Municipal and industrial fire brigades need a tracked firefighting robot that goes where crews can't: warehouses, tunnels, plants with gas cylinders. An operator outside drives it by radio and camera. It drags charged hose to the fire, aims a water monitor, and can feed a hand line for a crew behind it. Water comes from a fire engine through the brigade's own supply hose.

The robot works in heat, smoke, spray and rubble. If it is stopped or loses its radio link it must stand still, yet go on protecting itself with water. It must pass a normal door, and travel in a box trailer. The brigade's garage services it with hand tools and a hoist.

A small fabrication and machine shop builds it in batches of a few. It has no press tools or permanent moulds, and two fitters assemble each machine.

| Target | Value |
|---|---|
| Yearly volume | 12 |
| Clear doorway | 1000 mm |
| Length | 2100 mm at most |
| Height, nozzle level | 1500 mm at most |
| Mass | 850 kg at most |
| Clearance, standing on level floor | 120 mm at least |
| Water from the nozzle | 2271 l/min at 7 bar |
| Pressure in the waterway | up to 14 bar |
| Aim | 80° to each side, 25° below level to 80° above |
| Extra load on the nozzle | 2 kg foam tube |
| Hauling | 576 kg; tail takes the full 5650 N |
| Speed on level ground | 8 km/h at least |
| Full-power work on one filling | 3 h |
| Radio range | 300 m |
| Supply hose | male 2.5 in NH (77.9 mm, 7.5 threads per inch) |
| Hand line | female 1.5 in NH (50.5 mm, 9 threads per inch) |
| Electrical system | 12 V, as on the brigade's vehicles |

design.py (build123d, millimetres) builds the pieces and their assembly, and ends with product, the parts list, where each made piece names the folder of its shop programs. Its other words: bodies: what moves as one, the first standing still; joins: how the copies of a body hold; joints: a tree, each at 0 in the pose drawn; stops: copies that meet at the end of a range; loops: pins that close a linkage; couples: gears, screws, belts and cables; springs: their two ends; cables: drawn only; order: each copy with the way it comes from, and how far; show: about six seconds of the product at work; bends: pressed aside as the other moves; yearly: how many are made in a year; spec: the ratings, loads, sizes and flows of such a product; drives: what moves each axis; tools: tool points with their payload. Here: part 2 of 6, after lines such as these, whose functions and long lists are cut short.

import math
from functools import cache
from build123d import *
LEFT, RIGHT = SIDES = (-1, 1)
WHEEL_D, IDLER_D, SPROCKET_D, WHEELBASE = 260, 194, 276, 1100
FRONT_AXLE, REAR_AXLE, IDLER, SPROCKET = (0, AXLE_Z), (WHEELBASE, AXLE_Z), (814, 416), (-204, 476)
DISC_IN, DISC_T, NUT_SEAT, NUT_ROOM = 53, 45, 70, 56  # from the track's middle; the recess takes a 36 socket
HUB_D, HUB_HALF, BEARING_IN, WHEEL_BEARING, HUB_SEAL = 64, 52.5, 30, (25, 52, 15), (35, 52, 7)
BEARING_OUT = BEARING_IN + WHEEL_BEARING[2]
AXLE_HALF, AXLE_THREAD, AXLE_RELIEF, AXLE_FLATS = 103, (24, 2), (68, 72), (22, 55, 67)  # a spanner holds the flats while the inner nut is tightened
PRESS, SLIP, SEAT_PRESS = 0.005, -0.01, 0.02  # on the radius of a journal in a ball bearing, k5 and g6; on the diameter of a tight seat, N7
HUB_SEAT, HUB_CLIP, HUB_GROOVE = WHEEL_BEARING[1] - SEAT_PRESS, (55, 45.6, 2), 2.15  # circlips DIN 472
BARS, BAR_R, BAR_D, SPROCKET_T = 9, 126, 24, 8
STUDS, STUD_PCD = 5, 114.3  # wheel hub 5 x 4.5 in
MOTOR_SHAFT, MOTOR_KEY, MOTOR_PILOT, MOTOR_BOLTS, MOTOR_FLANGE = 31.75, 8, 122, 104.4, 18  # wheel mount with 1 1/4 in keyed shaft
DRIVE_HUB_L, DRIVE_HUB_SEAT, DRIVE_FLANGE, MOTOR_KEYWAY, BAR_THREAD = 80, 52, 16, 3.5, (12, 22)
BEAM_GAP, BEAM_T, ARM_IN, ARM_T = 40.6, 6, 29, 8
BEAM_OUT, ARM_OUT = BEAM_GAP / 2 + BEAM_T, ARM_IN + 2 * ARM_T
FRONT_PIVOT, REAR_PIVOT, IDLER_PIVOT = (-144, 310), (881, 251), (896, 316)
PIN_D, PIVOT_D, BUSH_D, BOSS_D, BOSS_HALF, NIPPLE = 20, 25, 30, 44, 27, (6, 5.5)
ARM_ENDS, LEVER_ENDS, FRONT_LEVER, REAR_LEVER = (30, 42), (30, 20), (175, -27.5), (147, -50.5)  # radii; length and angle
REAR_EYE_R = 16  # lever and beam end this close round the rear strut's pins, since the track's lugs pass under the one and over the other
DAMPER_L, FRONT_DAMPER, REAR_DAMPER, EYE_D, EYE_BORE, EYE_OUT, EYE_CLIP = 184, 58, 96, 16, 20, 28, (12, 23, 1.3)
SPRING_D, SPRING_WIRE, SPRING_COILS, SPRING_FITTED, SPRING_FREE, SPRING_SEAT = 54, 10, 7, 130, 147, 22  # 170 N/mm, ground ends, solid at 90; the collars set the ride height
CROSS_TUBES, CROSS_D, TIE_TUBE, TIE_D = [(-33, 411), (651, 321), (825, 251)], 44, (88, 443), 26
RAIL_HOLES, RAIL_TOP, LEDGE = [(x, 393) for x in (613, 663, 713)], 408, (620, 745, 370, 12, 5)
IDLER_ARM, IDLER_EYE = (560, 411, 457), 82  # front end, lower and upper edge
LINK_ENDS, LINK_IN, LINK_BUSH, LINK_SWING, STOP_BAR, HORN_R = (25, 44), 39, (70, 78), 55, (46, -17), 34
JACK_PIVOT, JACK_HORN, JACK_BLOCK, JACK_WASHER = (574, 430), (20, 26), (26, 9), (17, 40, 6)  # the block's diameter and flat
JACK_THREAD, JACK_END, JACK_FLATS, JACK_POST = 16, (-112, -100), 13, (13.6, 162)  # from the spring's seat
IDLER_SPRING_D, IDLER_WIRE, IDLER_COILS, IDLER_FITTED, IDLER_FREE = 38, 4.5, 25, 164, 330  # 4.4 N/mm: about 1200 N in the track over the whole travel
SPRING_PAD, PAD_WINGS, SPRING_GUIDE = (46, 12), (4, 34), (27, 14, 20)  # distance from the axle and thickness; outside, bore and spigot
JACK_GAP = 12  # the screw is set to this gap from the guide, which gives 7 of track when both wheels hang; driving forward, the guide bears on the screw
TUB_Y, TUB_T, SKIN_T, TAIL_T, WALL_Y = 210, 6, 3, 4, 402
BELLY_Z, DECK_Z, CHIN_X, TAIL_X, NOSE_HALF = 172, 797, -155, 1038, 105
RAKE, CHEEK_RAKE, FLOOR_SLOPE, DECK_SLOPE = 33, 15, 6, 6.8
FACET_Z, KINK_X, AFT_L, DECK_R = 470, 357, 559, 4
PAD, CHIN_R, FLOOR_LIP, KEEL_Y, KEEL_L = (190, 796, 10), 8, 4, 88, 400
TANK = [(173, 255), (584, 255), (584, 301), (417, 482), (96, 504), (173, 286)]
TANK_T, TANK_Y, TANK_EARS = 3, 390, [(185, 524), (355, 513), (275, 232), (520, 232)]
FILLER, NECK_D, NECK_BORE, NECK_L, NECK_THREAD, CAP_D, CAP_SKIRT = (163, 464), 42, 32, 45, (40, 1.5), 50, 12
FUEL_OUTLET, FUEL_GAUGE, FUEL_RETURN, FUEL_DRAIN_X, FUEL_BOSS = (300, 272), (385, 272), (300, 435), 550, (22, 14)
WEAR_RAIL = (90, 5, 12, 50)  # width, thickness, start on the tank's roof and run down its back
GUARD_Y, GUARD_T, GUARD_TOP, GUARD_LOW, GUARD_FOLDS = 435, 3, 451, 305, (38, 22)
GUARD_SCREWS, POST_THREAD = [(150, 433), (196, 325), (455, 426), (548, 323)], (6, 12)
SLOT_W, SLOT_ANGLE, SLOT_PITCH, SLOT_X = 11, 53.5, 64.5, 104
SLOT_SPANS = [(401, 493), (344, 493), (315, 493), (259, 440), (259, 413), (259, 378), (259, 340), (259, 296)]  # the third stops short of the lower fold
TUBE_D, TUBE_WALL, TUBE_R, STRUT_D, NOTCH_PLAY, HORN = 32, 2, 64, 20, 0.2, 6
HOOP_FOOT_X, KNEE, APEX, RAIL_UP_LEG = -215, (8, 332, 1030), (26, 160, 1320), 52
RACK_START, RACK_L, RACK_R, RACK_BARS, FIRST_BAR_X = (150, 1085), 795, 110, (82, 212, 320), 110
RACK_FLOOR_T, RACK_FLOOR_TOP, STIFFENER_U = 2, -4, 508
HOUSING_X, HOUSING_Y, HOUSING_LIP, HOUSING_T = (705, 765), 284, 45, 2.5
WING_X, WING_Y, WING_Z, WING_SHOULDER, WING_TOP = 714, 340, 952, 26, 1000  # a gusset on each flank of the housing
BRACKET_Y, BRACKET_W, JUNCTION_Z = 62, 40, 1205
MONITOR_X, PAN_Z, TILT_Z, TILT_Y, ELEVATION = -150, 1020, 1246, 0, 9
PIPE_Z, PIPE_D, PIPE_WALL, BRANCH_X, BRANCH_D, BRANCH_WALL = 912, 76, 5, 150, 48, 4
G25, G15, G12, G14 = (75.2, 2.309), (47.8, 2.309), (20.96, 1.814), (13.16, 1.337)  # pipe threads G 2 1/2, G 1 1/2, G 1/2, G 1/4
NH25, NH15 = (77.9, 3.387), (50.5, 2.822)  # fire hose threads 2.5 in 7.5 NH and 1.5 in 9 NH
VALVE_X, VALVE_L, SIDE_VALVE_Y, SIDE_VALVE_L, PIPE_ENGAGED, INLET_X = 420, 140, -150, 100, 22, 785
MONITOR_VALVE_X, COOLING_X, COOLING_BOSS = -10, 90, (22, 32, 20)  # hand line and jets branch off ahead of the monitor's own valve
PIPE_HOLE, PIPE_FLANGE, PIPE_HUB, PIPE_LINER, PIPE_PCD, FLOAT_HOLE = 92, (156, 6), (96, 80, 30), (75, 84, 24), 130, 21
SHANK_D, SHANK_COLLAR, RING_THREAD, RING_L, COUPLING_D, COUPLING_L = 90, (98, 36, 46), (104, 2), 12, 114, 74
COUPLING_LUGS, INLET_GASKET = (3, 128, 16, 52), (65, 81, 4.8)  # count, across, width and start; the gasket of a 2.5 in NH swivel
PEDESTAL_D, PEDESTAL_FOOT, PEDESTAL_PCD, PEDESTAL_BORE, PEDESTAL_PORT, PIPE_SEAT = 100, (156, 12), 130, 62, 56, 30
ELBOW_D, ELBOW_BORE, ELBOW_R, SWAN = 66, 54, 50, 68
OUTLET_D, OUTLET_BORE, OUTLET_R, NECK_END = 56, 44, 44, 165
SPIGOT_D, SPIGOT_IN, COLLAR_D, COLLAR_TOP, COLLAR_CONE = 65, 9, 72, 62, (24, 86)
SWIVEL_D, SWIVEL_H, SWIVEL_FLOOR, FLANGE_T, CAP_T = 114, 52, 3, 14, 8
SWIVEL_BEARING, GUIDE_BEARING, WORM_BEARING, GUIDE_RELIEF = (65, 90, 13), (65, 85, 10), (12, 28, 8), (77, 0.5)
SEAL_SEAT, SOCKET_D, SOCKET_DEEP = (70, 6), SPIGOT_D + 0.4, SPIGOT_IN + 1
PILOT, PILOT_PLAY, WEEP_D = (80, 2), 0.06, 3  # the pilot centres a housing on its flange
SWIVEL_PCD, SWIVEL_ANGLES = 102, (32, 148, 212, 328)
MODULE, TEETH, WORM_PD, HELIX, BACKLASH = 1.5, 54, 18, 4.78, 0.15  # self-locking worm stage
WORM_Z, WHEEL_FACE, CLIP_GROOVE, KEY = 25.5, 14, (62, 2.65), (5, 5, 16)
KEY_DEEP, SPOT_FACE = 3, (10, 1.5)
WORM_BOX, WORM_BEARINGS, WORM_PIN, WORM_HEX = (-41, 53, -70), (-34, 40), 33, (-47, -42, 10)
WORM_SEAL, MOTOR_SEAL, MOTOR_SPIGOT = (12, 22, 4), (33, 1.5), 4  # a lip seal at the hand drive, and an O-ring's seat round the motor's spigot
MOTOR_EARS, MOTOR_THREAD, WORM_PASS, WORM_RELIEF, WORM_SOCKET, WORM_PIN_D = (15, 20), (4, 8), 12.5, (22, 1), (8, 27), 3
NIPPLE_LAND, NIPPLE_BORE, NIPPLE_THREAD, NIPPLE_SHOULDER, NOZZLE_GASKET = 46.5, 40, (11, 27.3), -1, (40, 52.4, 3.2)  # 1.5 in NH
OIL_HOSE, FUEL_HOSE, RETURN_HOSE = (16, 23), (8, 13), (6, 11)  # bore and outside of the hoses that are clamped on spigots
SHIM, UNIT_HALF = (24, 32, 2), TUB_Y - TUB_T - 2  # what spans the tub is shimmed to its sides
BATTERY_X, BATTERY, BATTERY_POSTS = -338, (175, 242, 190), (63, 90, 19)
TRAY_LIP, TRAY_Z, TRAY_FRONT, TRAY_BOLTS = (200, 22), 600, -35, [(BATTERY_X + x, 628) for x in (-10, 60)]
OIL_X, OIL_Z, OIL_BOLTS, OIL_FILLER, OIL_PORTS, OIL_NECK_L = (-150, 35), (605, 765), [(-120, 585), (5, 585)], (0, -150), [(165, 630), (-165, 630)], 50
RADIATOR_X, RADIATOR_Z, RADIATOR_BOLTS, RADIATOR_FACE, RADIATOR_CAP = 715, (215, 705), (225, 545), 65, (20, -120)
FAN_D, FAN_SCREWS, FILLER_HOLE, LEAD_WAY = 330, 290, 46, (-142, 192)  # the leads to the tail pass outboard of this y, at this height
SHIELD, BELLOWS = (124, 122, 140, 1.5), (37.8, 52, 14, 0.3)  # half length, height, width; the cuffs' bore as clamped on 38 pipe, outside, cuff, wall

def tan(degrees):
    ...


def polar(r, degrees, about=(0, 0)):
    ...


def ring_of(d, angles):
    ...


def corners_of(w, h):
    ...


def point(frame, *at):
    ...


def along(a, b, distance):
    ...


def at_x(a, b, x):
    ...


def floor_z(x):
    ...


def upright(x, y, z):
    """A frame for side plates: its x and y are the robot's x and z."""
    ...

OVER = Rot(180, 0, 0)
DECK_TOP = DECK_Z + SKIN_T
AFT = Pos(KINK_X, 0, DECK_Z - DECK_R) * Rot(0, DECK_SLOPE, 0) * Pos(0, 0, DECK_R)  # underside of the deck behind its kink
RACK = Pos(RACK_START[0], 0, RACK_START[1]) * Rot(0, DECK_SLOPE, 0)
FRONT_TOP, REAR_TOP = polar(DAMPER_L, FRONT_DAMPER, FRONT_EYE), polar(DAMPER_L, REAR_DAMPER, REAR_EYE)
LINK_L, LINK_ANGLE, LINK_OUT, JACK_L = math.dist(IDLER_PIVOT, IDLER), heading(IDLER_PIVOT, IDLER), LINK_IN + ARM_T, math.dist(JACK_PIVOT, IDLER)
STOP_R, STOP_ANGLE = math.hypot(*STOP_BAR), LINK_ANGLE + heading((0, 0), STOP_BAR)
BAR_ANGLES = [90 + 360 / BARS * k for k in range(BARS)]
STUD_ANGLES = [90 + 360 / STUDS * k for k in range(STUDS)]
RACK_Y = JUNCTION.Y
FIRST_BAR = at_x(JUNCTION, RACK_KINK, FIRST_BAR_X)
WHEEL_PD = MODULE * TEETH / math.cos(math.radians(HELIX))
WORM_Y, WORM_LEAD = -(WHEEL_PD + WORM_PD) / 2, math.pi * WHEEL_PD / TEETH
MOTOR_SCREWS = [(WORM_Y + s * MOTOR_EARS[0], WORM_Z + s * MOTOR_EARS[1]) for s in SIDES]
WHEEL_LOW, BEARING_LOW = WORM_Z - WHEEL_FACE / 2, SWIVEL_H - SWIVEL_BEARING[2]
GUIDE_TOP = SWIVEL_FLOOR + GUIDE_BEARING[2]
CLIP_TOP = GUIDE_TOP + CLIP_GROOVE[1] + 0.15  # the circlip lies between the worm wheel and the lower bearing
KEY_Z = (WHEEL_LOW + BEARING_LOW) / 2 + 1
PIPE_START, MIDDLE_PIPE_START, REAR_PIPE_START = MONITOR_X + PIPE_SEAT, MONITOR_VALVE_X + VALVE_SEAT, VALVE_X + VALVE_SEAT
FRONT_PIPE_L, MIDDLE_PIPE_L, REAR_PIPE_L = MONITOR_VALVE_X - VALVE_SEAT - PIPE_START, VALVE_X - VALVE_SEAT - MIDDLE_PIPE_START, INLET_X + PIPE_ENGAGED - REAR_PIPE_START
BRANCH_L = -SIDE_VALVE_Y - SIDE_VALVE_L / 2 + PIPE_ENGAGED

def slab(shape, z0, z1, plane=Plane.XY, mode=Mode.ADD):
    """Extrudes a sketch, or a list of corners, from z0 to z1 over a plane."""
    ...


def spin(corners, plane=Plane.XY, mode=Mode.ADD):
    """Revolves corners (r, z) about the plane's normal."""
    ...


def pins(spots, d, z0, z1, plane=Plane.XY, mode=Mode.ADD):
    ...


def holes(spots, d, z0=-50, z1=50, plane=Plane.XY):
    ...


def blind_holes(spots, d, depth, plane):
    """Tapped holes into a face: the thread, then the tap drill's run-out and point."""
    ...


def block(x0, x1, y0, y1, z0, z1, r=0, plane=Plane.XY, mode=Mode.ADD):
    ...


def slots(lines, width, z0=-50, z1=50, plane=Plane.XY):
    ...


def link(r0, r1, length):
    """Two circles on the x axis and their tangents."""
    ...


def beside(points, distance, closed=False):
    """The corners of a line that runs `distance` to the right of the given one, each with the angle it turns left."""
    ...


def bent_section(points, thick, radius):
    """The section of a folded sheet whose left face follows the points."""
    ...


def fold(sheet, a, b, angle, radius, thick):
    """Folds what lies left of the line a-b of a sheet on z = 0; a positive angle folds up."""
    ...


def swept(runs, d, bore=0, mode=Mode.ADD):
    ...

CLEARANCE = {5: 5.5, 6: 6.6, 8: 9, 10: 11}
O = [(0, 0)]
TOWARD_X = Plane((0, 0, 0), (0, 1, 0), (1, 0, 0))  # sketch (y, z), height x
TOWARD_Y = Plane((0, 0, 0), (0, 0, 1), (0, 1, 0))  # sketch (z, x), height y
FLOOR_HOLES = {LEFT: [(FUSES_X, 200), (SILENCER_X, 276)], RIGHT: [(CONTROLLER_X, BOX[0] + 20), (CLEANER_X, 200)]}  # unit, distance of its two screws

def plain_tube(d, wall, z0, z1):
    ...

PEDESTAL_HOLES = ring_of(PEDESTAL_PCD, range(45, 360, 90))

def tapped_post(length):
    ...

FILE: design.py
@cache
def make_rack_floor():
    inset = math.sqrt((TUBE_D / 2) ** 2 - RACK_FLOOR_TOP ** 2) + 0.1
    front, rear, half, r = RACK_BARS[-1] + inset, RACK_L - inset, RACK_Y - inset, RACK_R - inset
    with BuildPart() as floor:
        slab([(front, -half, -12), (rear, -half, r), (rear, half, r), (front, half, -12)], -RACK_FLOOR_T, 0)
        holes(RADIO_HOLES, 5.5)
    return floor.part


RADIO = (425, -238)
RADIO_HOLES = [(RADIO[0] + s * 28, RADIO[1]) for s in SIDES]
UNDER_RACK = RACK * Pos(0, 0, RACK_FLOOR_TOP - RACK_FLOOR_T)
STIFFENER = (50, 25, 2, 540)


@cache
def make_rack_stiffener():
    w, h, wall, length = STIFFENER
    with BuildPart() as bar:
        block(-w / 2, w / 2, -h / 2, h / 2, -length / 2, length / 2, 4)
        block(wall - w / 2, w / 2 - wall, wall - h / 2, h / 2 - wall, -length, length, 4 - wall, mode=Mode.SUBTRACT)
    return bar.part


PIPE_SCREWS = ring_of(PIPE_PCD, range(45, 360, 90))


@cache
def make_rear_housing():
    front, rear = HOUSING_X
    right = [(rear, HOUSING_Y - HOUSING_LIP), (rear, HOUSING_Y), (front, HOUSING_Y)]
    stations = [front - HOUSING_T, front + HOUSING_T, rear - HOUSING_T, rear + HOUSING_T]  # the edges stay square to the sheet
    deck, rack = (lambda x, frame=frame: at_x(frame.position, point(frame, 1, 0, 0), x).Z for frame in (AFT * Pos(0, 0, SKIN_T), UNDER_RACK))
    with BuildPart() as housing:
        slab(bent_section([(x, -y) for x, y in right] + right[::-1], HOUSING_T, HOUSING_T), 700, 1100)
        slab([*zip(stations, map(deck, stations[:1] * 2 + stations[2:3] * 2)), *zip(stations[::-1], map(rack, stations[3:] * 2 + stations[1:2] * 2))], -WALL_Y, WALL_Y, Plane.XZ, Mode.INTERSECT)
        holes([(0, PIPE_Z)], PIPE_HOLE, front - 10, front + 10, TOWARD_X)
        holes([(y, PIPE_Z + z) for y, z in PIPE_SCREWS], FLOAT_HOLE, front - 10, front + 10, TOWARD_X)
    return housing.part


@cache
def make_housing_wing():
    foot, neck = at_x(point(AFT, 0, 0, SKIN_T), point(AFT, 1, 0, SKIN_T), WING_X - HOUSING_T / 2).Z, WING_Y - WING_SHOULDER
    with BuildPart() as wing:
        slab([(HOUSING_Y, foot), (WING_Y, foot), (WING_Y, WING_Z, 5), (neck, WING_Z, 10), (HOUSING_Y, WING_TOP)], -HOUSING_T / 2, HOUSING_T / 2)
    return wing.part


BRACKET_X = FIRST_BAR_X + TUBE_D / 2
JUNCTION_HOLES = [(BRACKET_Y, JUNCTION_Z + s * 40) for s in SIDES]


@cache
def make_box_bracket():
    under = APEX[2] - TUBE_D / 2 - SKIN_T
    with BuildPart() as bracket:
        slab(bent_section([(BRACKET_X, FIRST_BAR.Z - 12), (BRACKET_X, under), (APEX[0] - 12, under)], SKIN_T, SKIN_T),
             -BRACKET_Y - BRACKET_W / 2, -BRACKET_Y + BRACKET_W / 2, Plane.XZ)
        holes(JUNCTION_HOLES, 5.5, BRACKET_X - 5, BRACKET_X + 5, TOWARD_X)
    return bracket.part


# ======================================================================== side frames, tanks and guards

def beam_plate(corners, pivot, eye):
    slab(corners, -BEAM_T / 2, BEAM_T / 2)
    holes([pivot], BOSS_D + 0.4)
    holes([eye], EYE_D + 0.2)


@cache
def make_front_beam():
    with BuildPart() as beam:
        nose = [(*polar(42, a, FRONT_PIVOT), 27) for a in (165, 255)]  # 6 clear of the track's lugs at full bump
        beam_plate([*nose, (-78, 316, 20), (62, 373, 15), (84, 380, 10), (113, 357, 8), (140, 355, 5), (102, 465, 6), (-42, 468, 8), (-71, 414, 60), (-109, 370, 60)], FRONT_PIVOT, FRONT_TOP)
        holes(CROSS_TUBES[:1], CROSS_D + 0.4)
        holes([TIE_TUBE], TIE_D + 0.4)
        slots([((14, 411), (86, 411)), ((-90, 342), (-5, 376))], 8)
    return beam.part


@cache
def make_rear_beam():
    (x, z), (ahead, over) = JACK_PIVOT, JACK_HORN
    shelf = STOP_ANGLE - LINK_SWING - math.degrees(math.asin(EYE_D / 2 / STOP_R))  # the stop bar lands on this edge
    with BuildPart() as beam:
        nose = [(x + over, RAIL_TOP, 10), (x + over, z + over, 20), (x - ahead, z + over, 18), (x - ahead, z - 35, 20)]
        eye = [(*polar(REAR_EYE_R / math.cos(math.radians(36)), a, REAR_TOP), REAR_EYE_R - 1) for a in (-56, 16)]
        horns = [*eye, *[(*polar(r, shelf, IDLER_PIVOT), 2) for r in (STOP_R + 6, HORN_R - 3)], *[(*polar(HORN_R, a, IDLER_PIVOT), 20) for a in (95, 145)]]
        beam_plate([*nose, (616, 291, 30), (694, 244, 60), (848, 208, 40), (912, 214, 30), (926, 304, 10), *horns, (858, 307, 10), (830, 307, 50), (781, 335, 50), (757, 377, 10), (757, RAIL_TOP, 5)],
                   REAR_PIVOT, REAR_TOP)
        holes([IDLER_PIVOT], BOSS_D + 0.4)
        holes([JACK_PIVOT], JACK_BLOCK[0] + 0.4)
        holes(CROSS_TUBES[1:], CROSS_D + 0.4)
        holes(RAIL_HOLES, 14)
        slots([((717, 301), (777, 285))], 8)
    return beam.part


@cache
def make_beam_ledge():
    front, rear, z, high, thick = LEDGE
    with BuildPart() as ledge:
        block(front, rear, z - high / 2, z + high / 2, -thick / 2, thick / 2)
    return ledge.part


@cache
def make_pivot_boss():
    with BuildPart() as boss:
        spin([(BUSH_D / 2, -BOSS_HALF, -0.5), (BOSS_D / 2, -BOSS_HALF, -0.5), (BOSS_D / 2, BOSS_HALF, -0.5), (BUSH_D / 2, BOSS_HALF, -0.5)])
        holes(O, NIPPLE[0], -BOSS_D, 0, TOWARD_Y)
    return boss.part


@cache
def make_pivot_bush():
    flange, out = ARM_IN - BOSS_HALF - 0.2, BUSH_D / 2 + 0.035
    with BuildPart() as bush:
        spin([(PIVOT_D / 2, -22, -0.4), (out, -22, -0.5), (out, 0), (20, 0), (20, flange, -0.3), (PIVOT_D / 2, flange, -0.5)])
    return bush.part


@cache
def make_pivot_sleeve():
    """The pin clamps it between the arm's plates; its play allows for the bushes closing as they are pressed in."""
    inner, outer = PIN_D / 2 + 0.1, PIVOT_D / 2 - 0.06
    with BuildPart() as sleeve:
        spin([(inner, -ARM_IN, -0.3), (outer, -ARM_IN, -0.4), (outer, ARM_IN, -0.4), (inner, ARM_IN, -0.3)])
    return sleeve.part


@cache
def make_jack_block():
    """It rocks, greased, in the rear beam's plates; the washer on its flat keeps it between them."""
    d, flat = JACK_BLOCK
    with BuildPart() as jack:
        pins(O, d, -BEAM_OUT, BEAM_OUT, TOWARD_Y)
        block(-d, d, -BEAM_GAP / 2, BEAM_GAP / 2, -d, -flat, mode=Mode.SUBTRACT)
        holes(O, JACK_THREAD)
    return jack.part


JACK_RELIEF = (-6, -10)


@cache
def make_jack_screw():
    """Its collar carries the idler's spring, and its post leads the spring's guide. It is screwed aft as the track beds in."""
    r, (post, top), (collar, neck), (end, flats), seat = JACK_THREAD / 2, JACK_POST, JACK_RELIEF, JACK_END, IDLER_SPRING_D / 2
    with BuildPart() as screw:
        spin([(0, end), (r, end, -1.3), (r, neck), (r - 1.4, neck), (r - 1.4, collar), (seat, collar, -0.5), (seat, 0), (post / 2, 0), (post / 2, top, -1), (0, top)])
        for s in SIDES:  # spanner flats
            block(-10, 10, s * JACK_FLATS / 2, s * 10, end - 1, flats, mode=Mode.SUBTRACT)
    return screw.part


@cache
def make_idler_spring():
    return plain_tube(IDLER_SPRING_D, IDLER_WIRE, 0, IDLER_FITTED)


@cache
def make_spring_guide():
    (d, bore, spigot), end, deep = SPRING_GUIDE, JACK_GAP - IDLER_FITTED, SPRING_PAD[1]
    with BuildPart() as guide:
        spin([(bore / 2, end), (d / 2, end, -2), (d / 2, 0), (spigot / 2 + 0.025, 0), (spigot / 2 + 0.025, deep, -0.5), (bore / 2, deep)])
    return guide.part


@cache
def make_idler_arm():
    """Round the idler's axle. The hub is welded in from the inside, which leaves its ends free for the links."""
    front, low, top = IDLER_ARM
    with BuildPart() as arm:
        block(front - IDLER[0], 0, low - IDLER[1], top - IDLER[1], -ARM_T / 2, ARM_T / 2, 4)
        pins(O, IDLER_EYE, -ARM_T / 2, ARM_T / 2)
        holes(O, HUB_D + 0.4)
    return arm.part


@cache
def make_spring_pad():
    """Its wings reach the arm's plates above the rail; x points down."""
    r, (low, top) = IDLER_SPRING_D / 2, PAD_WINGS
    half = [(r, r, 8), (-low, r, 2), (-low, ARM_IN), (-top, ARM_IN)]
    with BuildPart() as pad:
        slab(half + [(c[0], -c[1], *c[2:]) for c in half[::-1]], 0, SPRING_PAD[1])
        holes(O, SPRING_GUIDE[2])
    return pad.part


@cache
def make_idler_link():
    with BuildPart() as plate:
        slab(link(*LINK_ENDS, LINK_L), -ARM_T / 2, ARM_T / 2)
        holes(O, PIN_D + 0.2)
        holes([STOP_BAR], EYE_D + 0.2)
        holes([(LINK_L, 0)], LINK_BUSH[0])
    return plate.part


@cache
def make_link_bush():
    """It turns on the end of the idler's hub; its play allows for its closing as it is pressed in."""
    inner, seat, flange, back = HUB_D / 2 + 0.1, LINK_BUSH[0] / 2 + 0.04, LINK_BUSH[1] / 2, ARM_IN + ARM_T + 0.2 - LINK_IN
    with BuildPart() as bush:
        spin([(inner, back, -0.5), (flange, back, -0.3), (flange, 0), (seat, 0), (seat, ARM_T, -0.5), (inner, ARM_T, -0.4)])
    return bush.part


@cache
def make_link_spacer():
    inner, length = PIN_D / 2 + 0.25, LINK_IN - ARM_IN
    with BuildPart() as spacer:
        spin([(inner, 0), (20, 0, -0.5), (20, length, -0.5), (inner, length)])
    return spacer.part


@cache
def make_stop_bar():
    return damper_pin(LINK_OUT)


def tank_outline():
    """The outer corners of a side tank."""
    return [(x, y, 2 * TANK_T if k > 1 else 0) for k, (x, y, _) in enumerate(beside(TANK, TANK_T, closed=True))]


@cache
def make_tank_band():
    half = (TANK_Y - TUB_Y) / 2 - TANK_T
    with BuildPart() as band:
        slab(bent_section(TANK[1:] + TANK[:1], TANK_T, TANK_T), -half, half)
    return band.part


@cache
def make_tank_bottom():
    half = (TANK_Y - TUB_Y) / 2 - TANK_T
    with BuildPart() as bottom:
        block(TANK[0][0] - TANK_T, TANK[1][0] + TANK_T, TANK[0][1] - TANK_T, TANK[0][1], -half, half)
        holes([(0, FUEL_DRAIN_X)], FUEL_BOSS[0] + 0.3, 0, TANK[0][1] + 1, TOWARD_Y)
    return bottom.part


@cache
def make_wear_rail():
    """A slack top run slides on this, and not on the tank."""
    wide, thick, start, down = WEAR_RAIL
    back, corner, front = (p[:2] for p in tank_outline()[2:5])
    with BuildPart() as rail:
        slab(bent_section([tuple(along(corner, back, down))[:2], corner, tuple(along(front, corner, start))[:2]], thick, 2 * TANK_T), -wide / 2, wide / 2)
    return rail.part


@cache
def make_tank_inner_wall():
    with BuildPart() as wall:
        slab(tank_outline(), -TANK_T / 2, TANK_T / 2)
        for x, z in TANK_EARS:
            inward = 40 if z < TANK[0][1] else -40
            slab([(x - 16, z + inward), (x - 16, z - inward * 0.35, 12), (x + 16, z - inward * 0.35, 12), (x + 16, z + inward)], -TANK_T / 2, TANK_T / 2)
        holes(TANK_EARS, 9)
        holes([FUEL_OUTLET, FUEL_GAUGE], FUEL_BOSS[0] + 0.3)
        holes([FUEL_RETURN], 12.2)
    return wall.part


@cache
def make_tank_outer_wall():
    with BuildPart() as wall:
        slab(tank_outline(), -TANK_T / 2, TANK_T / 2)
        holes([FILLER], NECK_BORE)
    return wall.part


def threaded_neck(low, top):
    r, t, run = NECK_D / 2, NECK_THREAD[0] / 2, CAP_SKIRT + 5
    spin([(NECK_BORE / 2, low), (r, low), (r, top - run), (t, top - run), (t, top, -1), (NECK_BORE / 2, top)])


@cache
def make_filler_neck():
    with BuildPart() as neck:
        threaded_neck(-NECK_D, NECK_L)
        split(bisect_by=Plane.XY.rotated((GUARD_FOLDS[0], 0, 0)), keep=Keep.TOP)
    return neck.part


def tapped_boss(d, length):
    with BuildPart() as boss:
        spin([(G14[0] / 2, 0), (d / 2, 0, -0.5), (d / 2, length, -0.5), (G14[0] / 2, length)])
    return boss.part


@cache
def make_fuel_boss():
    return tapped_boss(*FUEL_BOSS)


SPIGOT_L, SPIGOT_FOOT, SPIGOT_BEAD = 28, (-5, 4), (22, 0.6)


def hose_spigot(hose, foot, bore):
    """A foot for the weld, and a stem of the hose's bore with a bead, behind which the clamp sits."""
    r, (low, top), (start, high) = hose[0] / 2, SPIGOT_FOOT, SPIGOT_BEAD
    with BuildPart() as spigot:
        spin([(bore / 2, low), (foot / 2, low, -0.5), (foot / 2, top), (r, top), (r, start), (r + high, start), (r + high, start + 2), (r - 0.3, SPIGOT_L), (bore / 2, SPIGOT_L)])
    return spigot.part


@cache
def make_fuel_spigot():
    return hose_spigot(RETURN_HOSE, 12, 3.5)


@cache
def make_guard_post():
    return tapped_post(GUARD_Y - GUARD_T - TANK_Y)


def guard(side):
    """Lies with its outer face on z = 0 on the right, and on z = GUARD_T on the left."""
    top, low = GUARD_TOP + 60, GUARD_LOW - 60
    on_slot = lambda k, z: (SLOT_X + k * SLOT_PITCH + (z - GUARD_LOW) / tan(SLOT_ANGLE), z)
    with BuildPart() as plate:
        slab([(180, GUARD_LOW), (210, low, 8), (632, low, 8), (602, GUARD_LOW), (467, GUARD_TOP), (362, top, 6), (100, top, 10), (118, GUARD_TOP)], 0, GUARD_T)
        slots([(on_slot(k, z0), on_slot(k, z1)) for k, (z0, z1) in enumerate(SLOT_SPANS)], SLOT_W)
        slots([((FILLER[0], GUARD_TOP + 38), (FILLER[0], top + 10))], 58)
        holes(GUARD_SCREWS, 6.6)
        fold(plate, (0, GUARD_TOP), (1, GUARD_TOP), side * GUARD_FOLDS[0], GUARD_T, GUARD_T)
        fold(plate, (1, GUARD_LOW), (0, GUARD_LOW), side * GUARD_FOLDS[1], GUARD_T, GUARD_T)
    return plate.part


@cache
def make_left_guard():
    return guard(LEFT)


@cache
def make_right_guard():
    return guard(RIGHT)


# ======================================================================== arms, wheels and sprockets

def arm_plate(pivot, axle):
    length = math.dist(pivot, axle)
    with BuildPart() as plate:
        slab(link(*ARM_ENDS, length), -ARM_T / 2, ARM_T / 2)
        holes(O, PIN_D + 0.2)
        holes([(length, 0)], HUB_D + 0.4)
    return plate.part


@cache
def make_front_arm():
    return arm_plate(FRONT_PIVOT, FRONT_AXLE)


@cache
def make_rear_arm():
    return arm_plate(REAR_PIVOT, REAR_AXLE)


def lever_plate(length, tip):
    with BuildPart() as lever:
        slab(link(LEVER_ENDS[0], tip, length), -ARM_T / 2, ARM_T / 2)
        holes(O, PIN_D + 0.2)
        holes([(length, 0)], EYE_D + 0.2)
    return lever.part


@cache
def make_front_spring_lever():
    return lever_plate(FRONT_LEVER[0], LEVER_ENDS[1])


@cache
def make_rear_spring_lever():
    return lever_plate(REAR_LEVER[0], REAR_EYE_R)


@cache
def make_wheel_hub():
    shoulder = BEARING_IN
    half = [(HUB_SEAT / 2, shoulder - HUB_GROOVE), (HUB_CLIP[0] / 2, shoulder - HUB_GROOVE), (HUB_CLIP[0] / 2, shoulder), (HUB_SEAT / 2, shoulder), (HUB_SEAT / 2, HUB_HALF, -0.8), (HUB_D / 2, HUB_HALF, -1)]
    with BuildPart() as hub:
        spin(half + [(c[0], -c[1], *c[2:]) for c in half[::-1]])
    return hub.part


@cache
def make_axle():
    r, shoulder, thread = WHEEL_BEARING[0] / 2, BEARING_IN, AXLE_THREAD[0] / 2
    half = [(15.5, shoulder, -0.5), (r + PRESS, shoulder), (r + PRESS, BEARING_OUT - 0.5), (r - 0.03, BEARING_OUT), (r - 0.03, AXLE_RELIEF[0]), (thread - 1.5, AXLE_RELIEF[0]), (thread - 1.5, AXLE_RELIEF[1]),
            (thread, AXLE_RELIEF[1]), (thread, AXLE_HALF, -1.5), (0, AXLE_HALF)]
    with BuildPart() as axle:
        spin(half + [(c[0], -c[1], *c[2:]) for c in half[::-1]])
        for s in SIDES:
            block(-r, r, s * AXLE_FLATS[0] / 2, s * (r + 1), *AXLE_FLATS[1:], mode=Mode.SUBTRACT)
    return axle.part


@cache
def make_seal_sleeve():
    """Clamped between a bearing's inner ring and the disc; the hub's seal runs on it."""
    r, out = WHEEL_BEARING[0] / 2, HUB_SEAL[0] / 2
    with BuildPart() as sleeve:
        spin([(r, BEARING_OUT, -0.3), (out, BEARING_OUT, -1.5), (out, DISC_IN, -0.3), (r, DISC_IN, -0.3)])
    return sleeve.part


def wheel_disc(d):
    r, out = WHEEL_BEARING[0] / 2, DISC_IN + DISC_T
    with BuildPart() as disc:
        spin([(r, DISC_IN, -0.8), (d / 2, DISC_IN, 5), (d / 2, out, 5), (NUT_ROOM / 2, out, -1), (NUT_ROOM / 2, NUT_SEAT), (r, NUT_SEAT)])
    return disc.part


@cache
def make_road_wheel():
    return wheel_disc(WHEEL_D)


@cache
def make_idler_wheel():
    return wheel_disc(IDLER_D)


PIN_THREAD, PIN_RELIEF, PIN_FLATS = 30, 4, 30


@cache
def make_pivot_pin():
    r, neck = PIN_D / 2, -ARM_OUT + 0.5
    with BuildPart() as pin:
        spin([(0, ARM_OUT + 5), (17, ARM_OUT + 5, -1.5), (17, ARM_OUT), (r, ARM_OUT), (r, neck, -0.8), (8.2, neck), (8.2, neck - PIN_RELIEF), (10, neck - PIN_RELIEF), (10, neck - PIN_THREAD, -1.6), (0, neck - PIN_THREAD)])
        for s in SIDES:  # spanner flats
            block(-20, 20, s * PIN_FLATS / 2, s * 20, ARM_OUT, ARM_OUT + 6, mode=Mode.SUBTRACT)
    return pin.part


def damper_pin(half):
    r, groove, floor, wide = EYE_D / 2 - 0.025, -half - 0.3, EYE_CLIP[0] / 2, EYE_CLIP[2] + 0.05
    with BuildPart() as pin:
        spin([(0, half + 3), (r + 3, half + 3, -0.5), (r + 3, half), (r, half), (r, groove), (floor, groove), (floor, groove - wide), (r, groove - wide), (r, groove - 4.5, -0.8), (0, groove - 4.5)])
    return pin.part


@cache
def make_upper_damper_pin():
    return damper_pin(BEAM_OUT)


@cache
def make_lower_damper_pin():
    return damper_pin(ARM_OUT)


def damper_bush(length):
    with BuildPart() as bush:
        half = [(EYE_D / 2 + 0.05, length / 2, -0.3), (EYE_BORE / 2 + 0.045, length / 2, -0.5)]
        spin(half + [(r, -z, c) for r, z, c in half[::-1]])
    return bush.part


@cache
def make_upper_damper_bush():
    return damper_bush(BEAM_GAP - 1.2)


@cache
def make_lower_damper_bush():
    return damper_bush(2 * (ARM_IN + ARM_T) - 0.4)


@cache
def make_coil_spring():
    return plain_tube(SPRING_D, SPRING_WIRE, 0, SPRING_FITTED)


@cache
def make_sprocket_disc():
    with BuildPart() as disc:
        pins(O, SPROCKET_D, 0, SPROCKET_T)
        holes(ring_of(2 * BAR_R, BAR_ANGLES), 12.5)
        holes(ring_of(STUD_PCD, STUD_ANGLES), 12.5)
        for a in BAR_ANGLES:
            slab([(89, -16, 6), (117, -23, 6), (117, 23, 6), (89, 16, 6)], -1, 9, Plane.XY.rotated((0, 0, a + 180 / BARS)), Mode.SUBTRACT)
        slots([(polar(17, a + 180), polar(25, a + 180)) for a in STUD_ANGLES], 8)
    return disc.part


@cache
def make_sprocket_ring():
    with BuildPart() as ring:
        pins(O, SPROCKET_D, 0, SPROCKET_T)
        holes(O, 190)
        holes(ring_of(2 * BAR_R, BAR_ANGLES), 12.5)
    return ring.part


@cache
def make_sprocket_bar():
    with BuildPart() as bar:
        spin([(0, -DISC_IN), (BAR_D / 2, -DISC_IN, -1), (BAR_D / 2, DISC_IN, -1), (0, DISC_IN)])
        for face in (Plane.XY, Plane(OVER)):
            blind_holes(O, *BAR_THREAD, face.offset(DISC_IN))
    return bar.part


@cache
def make_drive_hub():
    low, r = -DRIVE_HUB_L, MOTOR_SHAFT / 2
    with BuildPart() as hub:
        spin([(r, low, -0.8), (33, low, -1), (33, -DRIVE_FLANGE, 3), (72, -DRIVE_FLANGE, -1), (72, 0, -1), (24, 0, -1), (24, low + DRIVE_HUB_SEAT), (r, low + DRIVE_HUB_SEAT)])
        holes(ring_of(STUD_PCD, STUD_ANGLES), 12, -DRIVE_FLANGE, 0)
        block(0, r + MOTOR_KEYWAY, -MOTOR_KEY / 2, MOTOR_KEY / 2, low, low + DRIVE_HUB_SEAT, mode=Mode.SUBTRACT)
    return hub.part


# ======================================================================== trays, baffle and oil tank

RADIATOR_MID, BAFFLE_X = sum(RADIATOR_Z) / 2, RADIATOR_X + RADIATOR_FACE

@cache
def make_air_baffle():
    """Shuts the hull's section round the fan, so that the warm air leaves and does not come round again."""
    play, (notch, height) = 2, LEAD_WAY
    tub, wall, step, top = TUB_Y - TUB_T - play, WALL_Y - play, floor_z(BAFFLE_X) + FLOOR_LIP + play, DECK_Z - (BAFFLE_X + SKIN_T - KINK_X) * tan(DECK_SLOPE) - play
    right = [(tub, BELLY_Z + play, 8), (tub, step, 3), (wall, step, 5), (wall, top, 5)]
    with BuildPart() as baffle:
        slab(right + [(-y, z, r) for y, z, r in right[::-1]], 0, SKIN_T)
        block(-TUB_Y - 8, notch, BELLY_Z - 10, height + 10, -1, SKIN_T + 1, 8, mode=Mode.SUBTRACT)
        holes([(0, RADIATOR_MID)], FAN_D)
        holes([(y, RADIATOR_MID + z) for y, z in corners_of(FAN_SCREWS, FAN_SCREWS)], CLEARANCE[6])
    return baffle.part


STRAP_Y, STRAP_PAD, STRAP_LIFT = BATTERY[1] / 2 + 24, (40, 220, 6), 4  # the strap's feet seat on the tray, and it squeezes its pad to 4 on the battery


@cache
def make_battery_tray():
    half, lip, (long, high) = UNIT_HALF - SKIN_T, BATTERY[0] / 2 + 0.5, TRAY_LIP
    with BuildPart() as tray:
        slab(bent_section([(-half, 45), (-half, 0), (half, 0), (half, 45)], SKIN_T, SKIN_T), TRAY_FRONT, lip - SKIN_T, TOWARD_X)
        slab(bent_section([(-lip, high), (-lip, 0), (lip, 0), (lip, high)], SKIN_T, SKIN_T), -long / 2, long / 2, Plane.XZ)
        holes([(z - TRAY_Z, x - BATTERY_X) for x, z in TRAY_BOLTS], 9, -TUB_Y, TUB_Y, TOWARD_Y)
        holes([(0, s * STRAP_Y) for s in SIDES], CLEARANCE[6], -5, 1)
    return tray.part


@cache
def make_shim():
    """Cut 1, 2 or 3 thick, to suit the tub as welded."""
    wide, high, thick = SHIM
    with BuildPart() as shim:
        block(-wide / 2, wide / 2, -high / 2, high / 2, 0, thick, 3)
        slots([((0, 0), (0, -high))], 9)
    return shim.part


@cache
def make_heat_shield():
    half, high, wide, thick = SHIELD
    screws = FLOOR_HOLES[LEFT][1][1] / 2
    right = [(screws + 11, 4), (half, 4), (half, high)]
    with BuildPart() as shield:
        slab(bent_section(right + [(-x, z) for x, z in right[::-1]], thick, thick), -wide / 2, wide / 2, Plane.XZ)
        holes([(s * screws, 0) for s in SIDES], CLEARANCE[6], 0, 10)
    return shield.part


@cache
def make_battery_strap():
    half, high = BATTERY[1] / 2 + 0.5, BATTERY[2] + STRAP_LIFT
    right = [(STRAP_Y + 12, 0), (half, 0), (half, high)]
    with BuildPart() as strap:
        slab(bent_section(right + [(-y, z) for y, z in right[::-1]], 2, 2), -20, 20, TOWARD_X)
        holes([(0, s * STRAP_Y) for s in SIDES], 6.6, -1, 3)
    return strap.part


@cache
def make_battery_pad():
    wide, long, thick = STRAP_PAD
    with BuildPart() as pad:
        block(-wide / 2, wide / 2, -long / 2, long / 2, -thick, 0, 3)
    return pad.part


OIL_HALF = UNIT_HALF - SKIN_T


@cache
def make_oil_tank_trough():
    (front, rear), (low, top) = OIL_X, OIL_Z
    with BuildPart() as trough:
        section = bent_section([(front, top), (front, low), (rear, low), (rear, top)], SKIN_T, SKIN_T)
        slab(section, -OIL_HALF, OIL_HALF, Plane.XZ)
        slab([(-OIL_HALF, low - 5), (OIL_HALF, low - 5), (OIL_HALF, top, SKIN_T), (-OIL_HALF, top, SKIN_T)], front - 5, rear + 5, TOWARD_X, Mode.INTERSECT)
        holes(OIL_PORTS, 20.2, rear - 1, rear + 5, TOWARD_X)
    return trough.part


@cache
def make_oil_tank_hood():
    (front, rear), (low, top) = OIL_X, OIL_Z
    with BuildPart() as hood:
        slab(bent_section([(OIL_HALF, low - 34), (OIL_HALF, top), (-OIL_HALF, top), (-OIL_HALF, low - 34)], SKIN_T, SKIN_T), front - SKIN_T - 4, rear + SKIN_T + 4, TOWARD_X)
        holes([(z, x) for x, z in OIL_BOLTS], 9, -TUB_Y, TUB_Y, TOWARD_Y)
        holes([OIL_FILLER], NECK_BORE, top - 1, top + 5)
    return hood.part


@cache
def make_oil_neck():
    with BuildPart() as neck:
        threaded_neck(0, OIL_NECK_L)
    return neck.part


@cache
def make_oil_spigot():
    return hose_spigot(OIL_HOSE, 20, 12)


# ======================================================================== waterway and monitor

SWIVEL_HOLES = ring_of(SWIVEL_PCD, SWIVEL_ANGLES)
PEDESTAL_H, PEDESTAL_PIPE = PAN_Z - DECK_TOP, PIPE_Z - DECK_TOP
PEDESTAL_FLOOR = PEDESTAL_PIPE - 34


def seal_seat(plane):
    """The socket in a flange that takes a housing's pilot, a spigot's end and its O-ring."""
    r, pilot, step, (seat, deep) = SOCKET_D / 2, PILOT[0] / 2, PILOT[1] + 0.2, SEAL_SEAT
    spin([(0, 0), (pilot, 0), (pilot, -step), (seat / 2, -step), (seat / 2, -deep), (r, -deep), (r, -SOCKET_DEEP), (0, -SOCKET_DEEP)], plane, Mode.SUBTRACT)


@cache
def make_pedestal():
    (foot, thick), r, top = PEDESTAL_FOOT, PEDESTAL_D / 2, PEDESTAL_H
    with BuildPart() as pedestal:
        spin([(0, 0), (foot / 2, 0, -1), (foot / 2, thick, -1), (r, thick), (r, top - FLANGE_T), (SWIVEL_D / 2, top - FLANGE_T), (SWIVEL_D / 2, top, -1), (0, top)])
        holes(O, PEDESTAL_BORE, PEDESTAL_FLOOR, top)
        seal_seat(Plane.XY.offset(top))
        holes(PEDESTAL_HOLES, CLEARANCE[10], 0, thick)
        holes(SWIVEL_HOLES, 5, top - FLANGE_T, top)
        holes([(0, PEDESTAL_PIPE)], PIPE_D + NOTCH_PLAY, PIPE_SEAT, r + 1, TOWARD_X)
        holes([(0, PEDESTAL_PIPE)], PEDESTAL_PORT, 0, r, TOWARD_X)
    return pedestal.part


def threaded_pipe(d, wall, thread, length, both=False):
    r, t, run = d / 2, thread[0] / 2, PIPE_ENGAGED + 10
    first = [(t, 0, -1.5), (t, run), (r, run + 0.5)] if both else [(r, 0, -0.5)]
    spin([(r - wall, 0), *first, (r, length - run - 0.5), (t, length - run), (t, length, -1.5), (r - wall, length)])


@cache
def make_front_pipe():
    with BuildPart() as pipe:
        threaded_pipe(PIPE_D, PIPE_WALL, G25, FRONT_PIPE_L)
    return pipe.part


@cache
def make_middle_pipe():
    with BuildPart() as pipe:
        threaded_pipe(PIPE_D, PIPE_WALL, G25, MIDDLE_PIPE_L, both=True)
        holes([(BRANCH_X - MIDDLE_PIPE_START, 0)], BRANCH_D - 2 * BRANCH_WALL, -PIPE_D, 0, TOWARD_Y)
        holes([(0, COOLING_X - MIDDLE_PIPE_START)], COOLING_BOSS[0] + NOTCH_PLAY, 0, PIPE_D, TOWARD_X)
    return pipe.part


@cache
def make_cooling_boss():
    d, _, length = COOLING_BOSS
    return tapped_boss(d, length)


@cache
def make_rear_pipe():
    with BuildPart() as pipe:
        threaded_pipe(PIPE_D, PIPE_WALL, G25, REAR_PIPE_L, both=True)
    return pipe.part


LINER_START = (PIPE_HUB[2] - PIPE_LINER[2]) / 2


@cache
def make_pipe_collar():
    (flange, thick), (hub, lip, length), (_, seat, wide) = PIPE_FLANGE, PIPE_HUB, PIPE_LINER
    with BuildPart() as collar:
        spin([(lip / 2, 0), (flange / 2, 0), (flange / 2, thick, -1), (hub / 2, thick, 2), (hub / 2, length, -1), (lip / 2, length, -1),
              (lip / 2, LINER_START + wide), (seat / 2, LINER_START + wide), (seat / 2, LINER_START), (lip / 2, LINER_START)])
        holes(PIPE_SCREWS, CLEARANCE[8])
    return collar.part


@cache
def make_collar_ring():
    """It floats with the collar, on the other side of the housing's wall."""
    d, thick = PIPE_FLANGE
    with BuildPart() as ring:
        pins(O, d, -thick, 0)
        holes(O, PIPE_HOLE)
        holes(PIPE_SCREWS, 8)
    return ring.part


BRANCH_START = 28


@cache
def make_branch_pipe():
    with BuildPart() as pipe:
        threaded_pipe(BRANCH_D, BRANCH_WALL, G15, BRANCH_L - BRANCH_START)
        holes([(0, -BRANCH_START)], PIPE_D + NOTCH_PLAY, -40, 40, TOWARD_X)
    return pipe.part


@cache
def make_hose_inlet():
    """G 2 1/2 socket on the pipe, with the collar on which the coupling swivels."""
    r, (collar, back, face), bore = G25[0] / 2, SHANK_COLLAR, INLET_GASKET[0] / 2
    with BuildPart() as inlet:
        spin([(r, 0), (SHANK_D / 2, 0, -1.5), (SHANK_D / 2, back), (collar / 2, back, -0.3), (collar / 2, face, -0.5), (bore, face, -0.5), (bore, 32), (r + 0.3, 32), (r + 0.3, 26), (r, 26)])
    return inlet.part


RING_START, COUPLING_STEP = SHANK_COLLAR[1] - RING_L - 0.2, SHANK_COLLAR[2] + 0.2
GASKET_END, RING_RUN = COUPLING_STEP + INLET_GASKET[2] + 0.5, RING_START + RING_L - 3.5


@cache
def make_inlet_coupling():
    """Female swivel 2.5 in NH (NFPA 1963) with three rocker lugs: it takes the male end of the supply line."""
    (count, across, wide, start), r, t = COUPLING_LUGS, RING_THREAD[0] / 2, NH25[0] / 2
    collar, gasket, seat = SHANK_COLLAR[0] / 2 + 0.15, INLET_GASKET[1] / 2 + 0.5, RING_START + RING_L
    with BuildSketch() as lugs:
        with PolarLocations(across / 4, count, 90):
            Rectangle(across / 2, wide)
        Circle(across / 2, mode=Mode.INTERSECT)
        Circle(COUPLING_D / 2)
        fillet([v for v in lugs.vertices() if Vector(v).length < COUPLING_D / 2 + 0.1 and abs(v.Y) > 0.1], 5.5)
    with BuildPart() as coupling:
        slab(lugs.sketch, RING_START, COUPLING_L)
        spin([(0, RING_START), (COUPLING_D / 2, RING_START, -1), (COUPLING_D / 2, start), (across, start), (across, COUPLING_L), (0, COUPLING_L)], mode=Mode.INTERSECT)
        spin([(0, 0), (r, 0), (r, RING_RUN), (r + 0.3, RING_RUN), (r + 0.3, seat), (collar, seat), (collar, COUPLING_STEP), (gasket, COUPLING_STEP), (gasket, GASKET_END), (t, GASKET_END),
              (t, COUPLING_L), (0, COUPLING_L)], mode=Mode.SUBTRACT)
    return coupling.part


RING_HOLES = ring_of(97, (0, 180))


@cache
def make_coupling_ring():
    """Screwed into the coupling's back with a pin spanner, it bears on the collar."""
    r = SHANK_D / 2 + 0.1
    with BuildPart() as ring:
        spin([(r, RING_START, -0.5), (RING_THREAD[0] / 2, RING_START, -1), (RING_THREAD[0] / 2, RING_START + RING_L, -1.2), (r, RING_START + RING_L, -0.5)])
        holes(RING_HOLES, 3, RING_START, RING_START + 4)
    return ring.part


@cache
def make_side_outlet():
    """G 1 1/2 nipple in the side valve, with a 1.5 in NH thread for a hand line."""
    r, t = G15[0] / 2, NH15[0] / 2
    with BuildPart() as outlet:
        spin([(18, 0), (r, 0, -1.5), (r, 18), (r - 2, 18), (r - 2, PIPE_ENGAGED), (33, PIPE_ENGAGED, -2), (33, 56, -2), (t - 2.4, 56), (t - 2.4, 61), (t, 61), (t, 82, -2), (18, 82, -1)])
    return outlet.part


def swivel_spigot():
    """The end of an elbow that turns in a swivel: sliding journal, circlip groove, tight journal with its keyway, and collar."""
    r, slip, (groove, wide) = SPIGOT_D / 2 + PRESS, SPIGOT_D / 2 + SLIP, CLIP_GROOVE
    spin([(0, -SPIGOT_IN), (slip, -SPIGOT_IN, -1), (slip, CLIP_TOP - wide), (groove / 2, CLIP_TOP - wide), (groove / 2, CLIP_TOP), (r, CLIP_TOP), (r, SWIVEL_H),
          (COLLAR_D / 2, SWIVEL_H), (COLLAR_D / 2, COLLAR_TOP + 1), COLLAR_CONE, (0, COLLAR_CONE[1])])
    half = (KEY[2] - KEY[0]) / 2
    slots([((0, KEY_Z - half), (0, KEY_Z + half))], KEY[0], SPIGOT_D / 2 - KEY_DEEP, r + 1, TOWARD_X)


def column_runs(before=0, after=0):
    """Up, out to the right, and over to the left into the tilt swivel."""
    top = TILT_Z - PAN_Z
    start = top - ELBOW_R * (1 + 2 * math.sin(math.radians(SWAN)))
    first = lambda a: Vector(0, *polar(ELBOW_R, 180 - a, (ELBOW_R, start)))
    centre = polar(2 * ELBOW_R, 180 - SWAN, (ELBOW_R, start))
    second = lambda a: Vector(0, *polar(ELBOW_R, a, centre))
    return [(Vector(0, 0, before), first(0)), (first(0), first(SWAN / 2), first(SWAN)), (second(-SWAN), second(20), second(90)), (second(90), Vector(0, TILT_Y - after, top))]


def outlet_runs(before=0, after=0):
    """Out to the left, round to the front, and back into the robot's middle plane."""
    r, top, low = OUTLET_R, COLLAR_TOP + 2, TILT_Y
    at = lambda x, z: Vector(x, 0, z)
    return [(at(0, before), at(0, top)), (at(0, top), at(-r, top + r), at(-2 * r, top)), (at(-2 * r, top), at(-2 * r, low + r)),
            (at(-2 * r, low + r), at(*polar(r, -45, (-3 * r, low + r))), at(-3 * r, low)), (at(-3 * r, low), at(-NECK_END - after, low))]


COLUMN_FLANGE = Plane(upright(0, TILT_Y, TILT_Z - PAN_Z))
NOZZLE_END = Plane(Pos(-NECK_END, 0, TILT_Y) * Rot(0, -90, 0))


FLANGE_BACK = [(SWIVEL_D / 2, -FLANGE_T, 2), (40, -FLANGE_T - 2, 6), (ELBOW_BORE / 2 + 1, -FLANGE_T - 20), (0, -FLANGE_T - 20)]  # drafted, and flared into the neck


@cache
def make_monitor_column():
    with BuildPart() as column:
        swivel_spigot()
        swept(column_runs(COLLAR_TOP, -2), ELBOW_D)
        spin([(0, 0), (SWIVEL_D / 2, 0), *FLANGE_BACK], COLUMN_FLANGE)
        swept(column_runs(-SPIGOT_IN - 1, 1), ELBOW_BORE, mode=Mode.SUBTRACT)
        seal_seat(COLUMN_FLANGE)
        holes(SWIVEL_HOLES, CLEARANCE[5], -FLANGE_T, 0, COLUMN_FLANGE)
        holes(SWIVEL_HOLES, SPOT_FACE[0], -FLANGE_T - 2, SPOT_FACE[1] - FLANGE_T, COLUMN_FLANGE)
    return column.part


def outlet_passage(mode, past=1):
    """It narrows from the column's bore inside the spigot, and again toward the nozzle's thread."""
    lead, end = NECK_END - 3 * OUTLET_R, NIPPLE_THREAD[1] + past
    spin([(0, -SPIGOT_IN - past), (ELBOW_BORE / 2, -SPIGOT_IN - past), (ELBOW_BORE / 2, SWIVEL_H - 16), (OUTLET_BORE / 2, COLLAR_TOP), (0, COLLAR_TOP)], mode=mode)
    swept(outlet_runs(COLLAR_TOP, -lead / 2), OUTLET_BORE, mode=mode)
    spin([(0, -lead / 2), (OUTLET_BORE / 2, -lead / 2), (NIPPLE_BORE / 2, -2), (NIPPLE_BORE / 2, end), (0, end)], NOZZLE_END, mode)


def nipple_section():
    """Male 1.5 in NH, relieved back to the shoulder on which the nozzle is tightened."""
    land, t, (start, end) = NIPPLE_LAND / 2, NH15[0] / 2, NIPPLE_THREAD
    return [(0, NIPPLE_SHOULDER), (land, NIPPLE_SHOULDER), (land, start), (t, start), (t, end, -2), (0, end)]


@cache
def make_outlet_elbow():
    with BuildPart() as elbow:
        swivel_spigot()
        swept(outlet_runs(COLLAR_TOP, NIPPLE_SHOULDER), OUTLET_D)
        spin(nipple_section(), NOZZLE_END)
        outlet_passage(Mode.SUBTRACT)
    return elbow.part


WHEEL_ROOM, GUIDE_SEAT = 86, GUIDE_BEARING[1] - SEAT_PRESS / 2  # K7, for a thin ring


@cache
def make_swivel_housing():
    (front, rear, back), (relief, deep), pilot = WORM_BOX, GUIDE_RELIEF, (PILOT[0] - PILOT_PLAY) / 2
    with BuildPart() as housing:
        pins(O, SWIVEL_D, 0, SWIVEL_H)
        slab([(front, 0), (front, back, 3), (rear, back, 3), (rear, 0)], 0, SWIVEL_H)
        fillet([e for e in housing.edges().filter_by(Axis.Z) if back + 10 < e.center().Y < -1], 8.5)
        spin([(0, 0), (pilot, 0), (pilot, -PILOT[1], -0.5), (0, -PILOT[1])])
        spin([(0, -PILOT[1]), (SOCKET_D / 2, -PILOT[1]), (SOCKET_D / 2, SWIVEL_FLOOR - deep), (relief / 2, SWIVEL_FLOOR - deep), (relief / 2, SWIVEL_FLOOR), (GUIDE_SEAT / 2, SWIVEL_FLOOR), (GUIDE_SEAT / 2, GUIDE_TOP - 1),
              (WHEEL_ROOM / 2, GUIDE_TOP - 1), (WHEEL_ROOM / 2, BEARING_LOW), (SWIVEL_BEARING[1] / 2, BEARING_LOW), (SWIVEL_BEARING[1] / 2, SWIVEL_H), (0, SWIVEL_H)], mode=Mode.SUBTRACT)
        holes(SWIVEL_HOLES, CLEARANCE[5], 0, SWIVEL_H)
        holes([(WORM_Y, WORM_Z)], WORM_BEARING[1], WORM_BEARINGS[0], rear + 10, TOWARD_X)
        holes([(WORM_Y, WORM_Z)], WORM_RELIEF[0], WORM_BEARINGS[0] - WORM_RELIEF[1], 0, TOWARD_X)
        holes([(WORM_Y, WORM_Z)], WORM_PASS, front - 10, 0, TOWARD_X)
        holes([(WORM_Y, WORM_Z)], WORM_SEAL[1], front - 10, front + WORM_SEAL[2], TOWARD_X)
        holes([(WORM_Y, WORM_Z)], MOTOR_SEAL[0], rear - MOTOR_SEAL[1], rear + 10, TOWARD_X)
        blind_holes(MOTOR_SCREWS, *MOTOR_THREAD, TOWARD_X.offset(rear))
        holes([(0, SWIVEL_FLOOR)], WEEP_D, -SWIVEL_D, 0, TOWARD_X)  # what passes the O-ring weeps out here, ahead of the sealed bearing
    return housing.part


@cache
def make_swivel_cap():
    with BuildPart() as cap:
        spin([(42, 0), (SWIVEL_D / 2, 0, -0.5), (SWIVEL_D / 2, CAP_T, -1), (COLLAR_D / 2 + 0.5, CAP_T, -0.5), (COLLAR_D / 2 + 0.5, 1), (42, 1)])
        holes(SWIVEL_HOLES, CLEARANCE[5])
    return cap.part


def gear_outline():
    """Involute teeth, with a gap toward -y."""
    pitch, pressure = WHEEL_PD / 2, math.atan(tan(20) / math.cos(math.radians(HELIX)))
    base, tip, root = pitch * math.cos(pressure), pitch + MODULE, pitch - 1.25 * MODULE
    involute = lambda r: math.tan(a := math.acos(base / r)) - a
    half = lambda r: math.degrees(math.pi / 2 / TEETH - BACKLASH / 2 / pitch + involute(pitch) - involute(r))
    with BuildSketch() as sketch:
        with BuildLine():
            for k in range(TEETH):
                a = -90 + (k + 0.5) * 360 / TEETH
                up, down = ([polar(r, a + s * half(r)) for r in (root, pitch, tip)] for s in (-1, 1))
                ThreePointArc(*up)
                Line(up[2], down[2])
                ThreePointArc(*down[::-1])
                Line(down[0], polar(root, a + 360 / TEETH - half(root)))
        make_face()
    return sketch.sketch.face()


WHEEL_TWIST = math.degrees(WHEEL_FACE * tan(HELIX) / (WHEEL_PD / 2))
WHEEL_HUB, WHEEL_KEYWAY = 73, SPIGOT_D / 2 + 2.2


@cache
def make_worm_wheel():
    """Packed with EP worm grease, and run in under load until the hardened worm has bedded 0.05 into its teeth."""
    with BuildPart() as wheel:
        add(Solid.extrude_linear_with_rotation(Pos(0, 0, WHEEL_LOW) * Rot(0, 0, -WHEEL_TWIST / 2) * gear_outline(), (0, 0, WHEEL_LOW), (0, 0, WHEEL_FACE), WHEEL_TWIST))
        pins(O, WHEEL_HUB, CLIP_TOP, BEARING_LOW)
        holes(O, SPIGOT_D + 0.12)
        block(0, WHEEL_KEYWAY, -KEY[0] / 2, KEY[0] / 2, 0, SWIVEL_H, mode=Mode.SUBTRACT)
    return wheel.part


WORM_HALF, WORM_ROOT, WORM_TIP = 12, WORM_PD / 2 - 1.25 * MODULE, WORM_PD / 2 + MODULE
WORM_GAP = WORM_LEAD / 2 + BACKLASH - 2.5 * MODULE * tan(20)  # width of the groove at its root
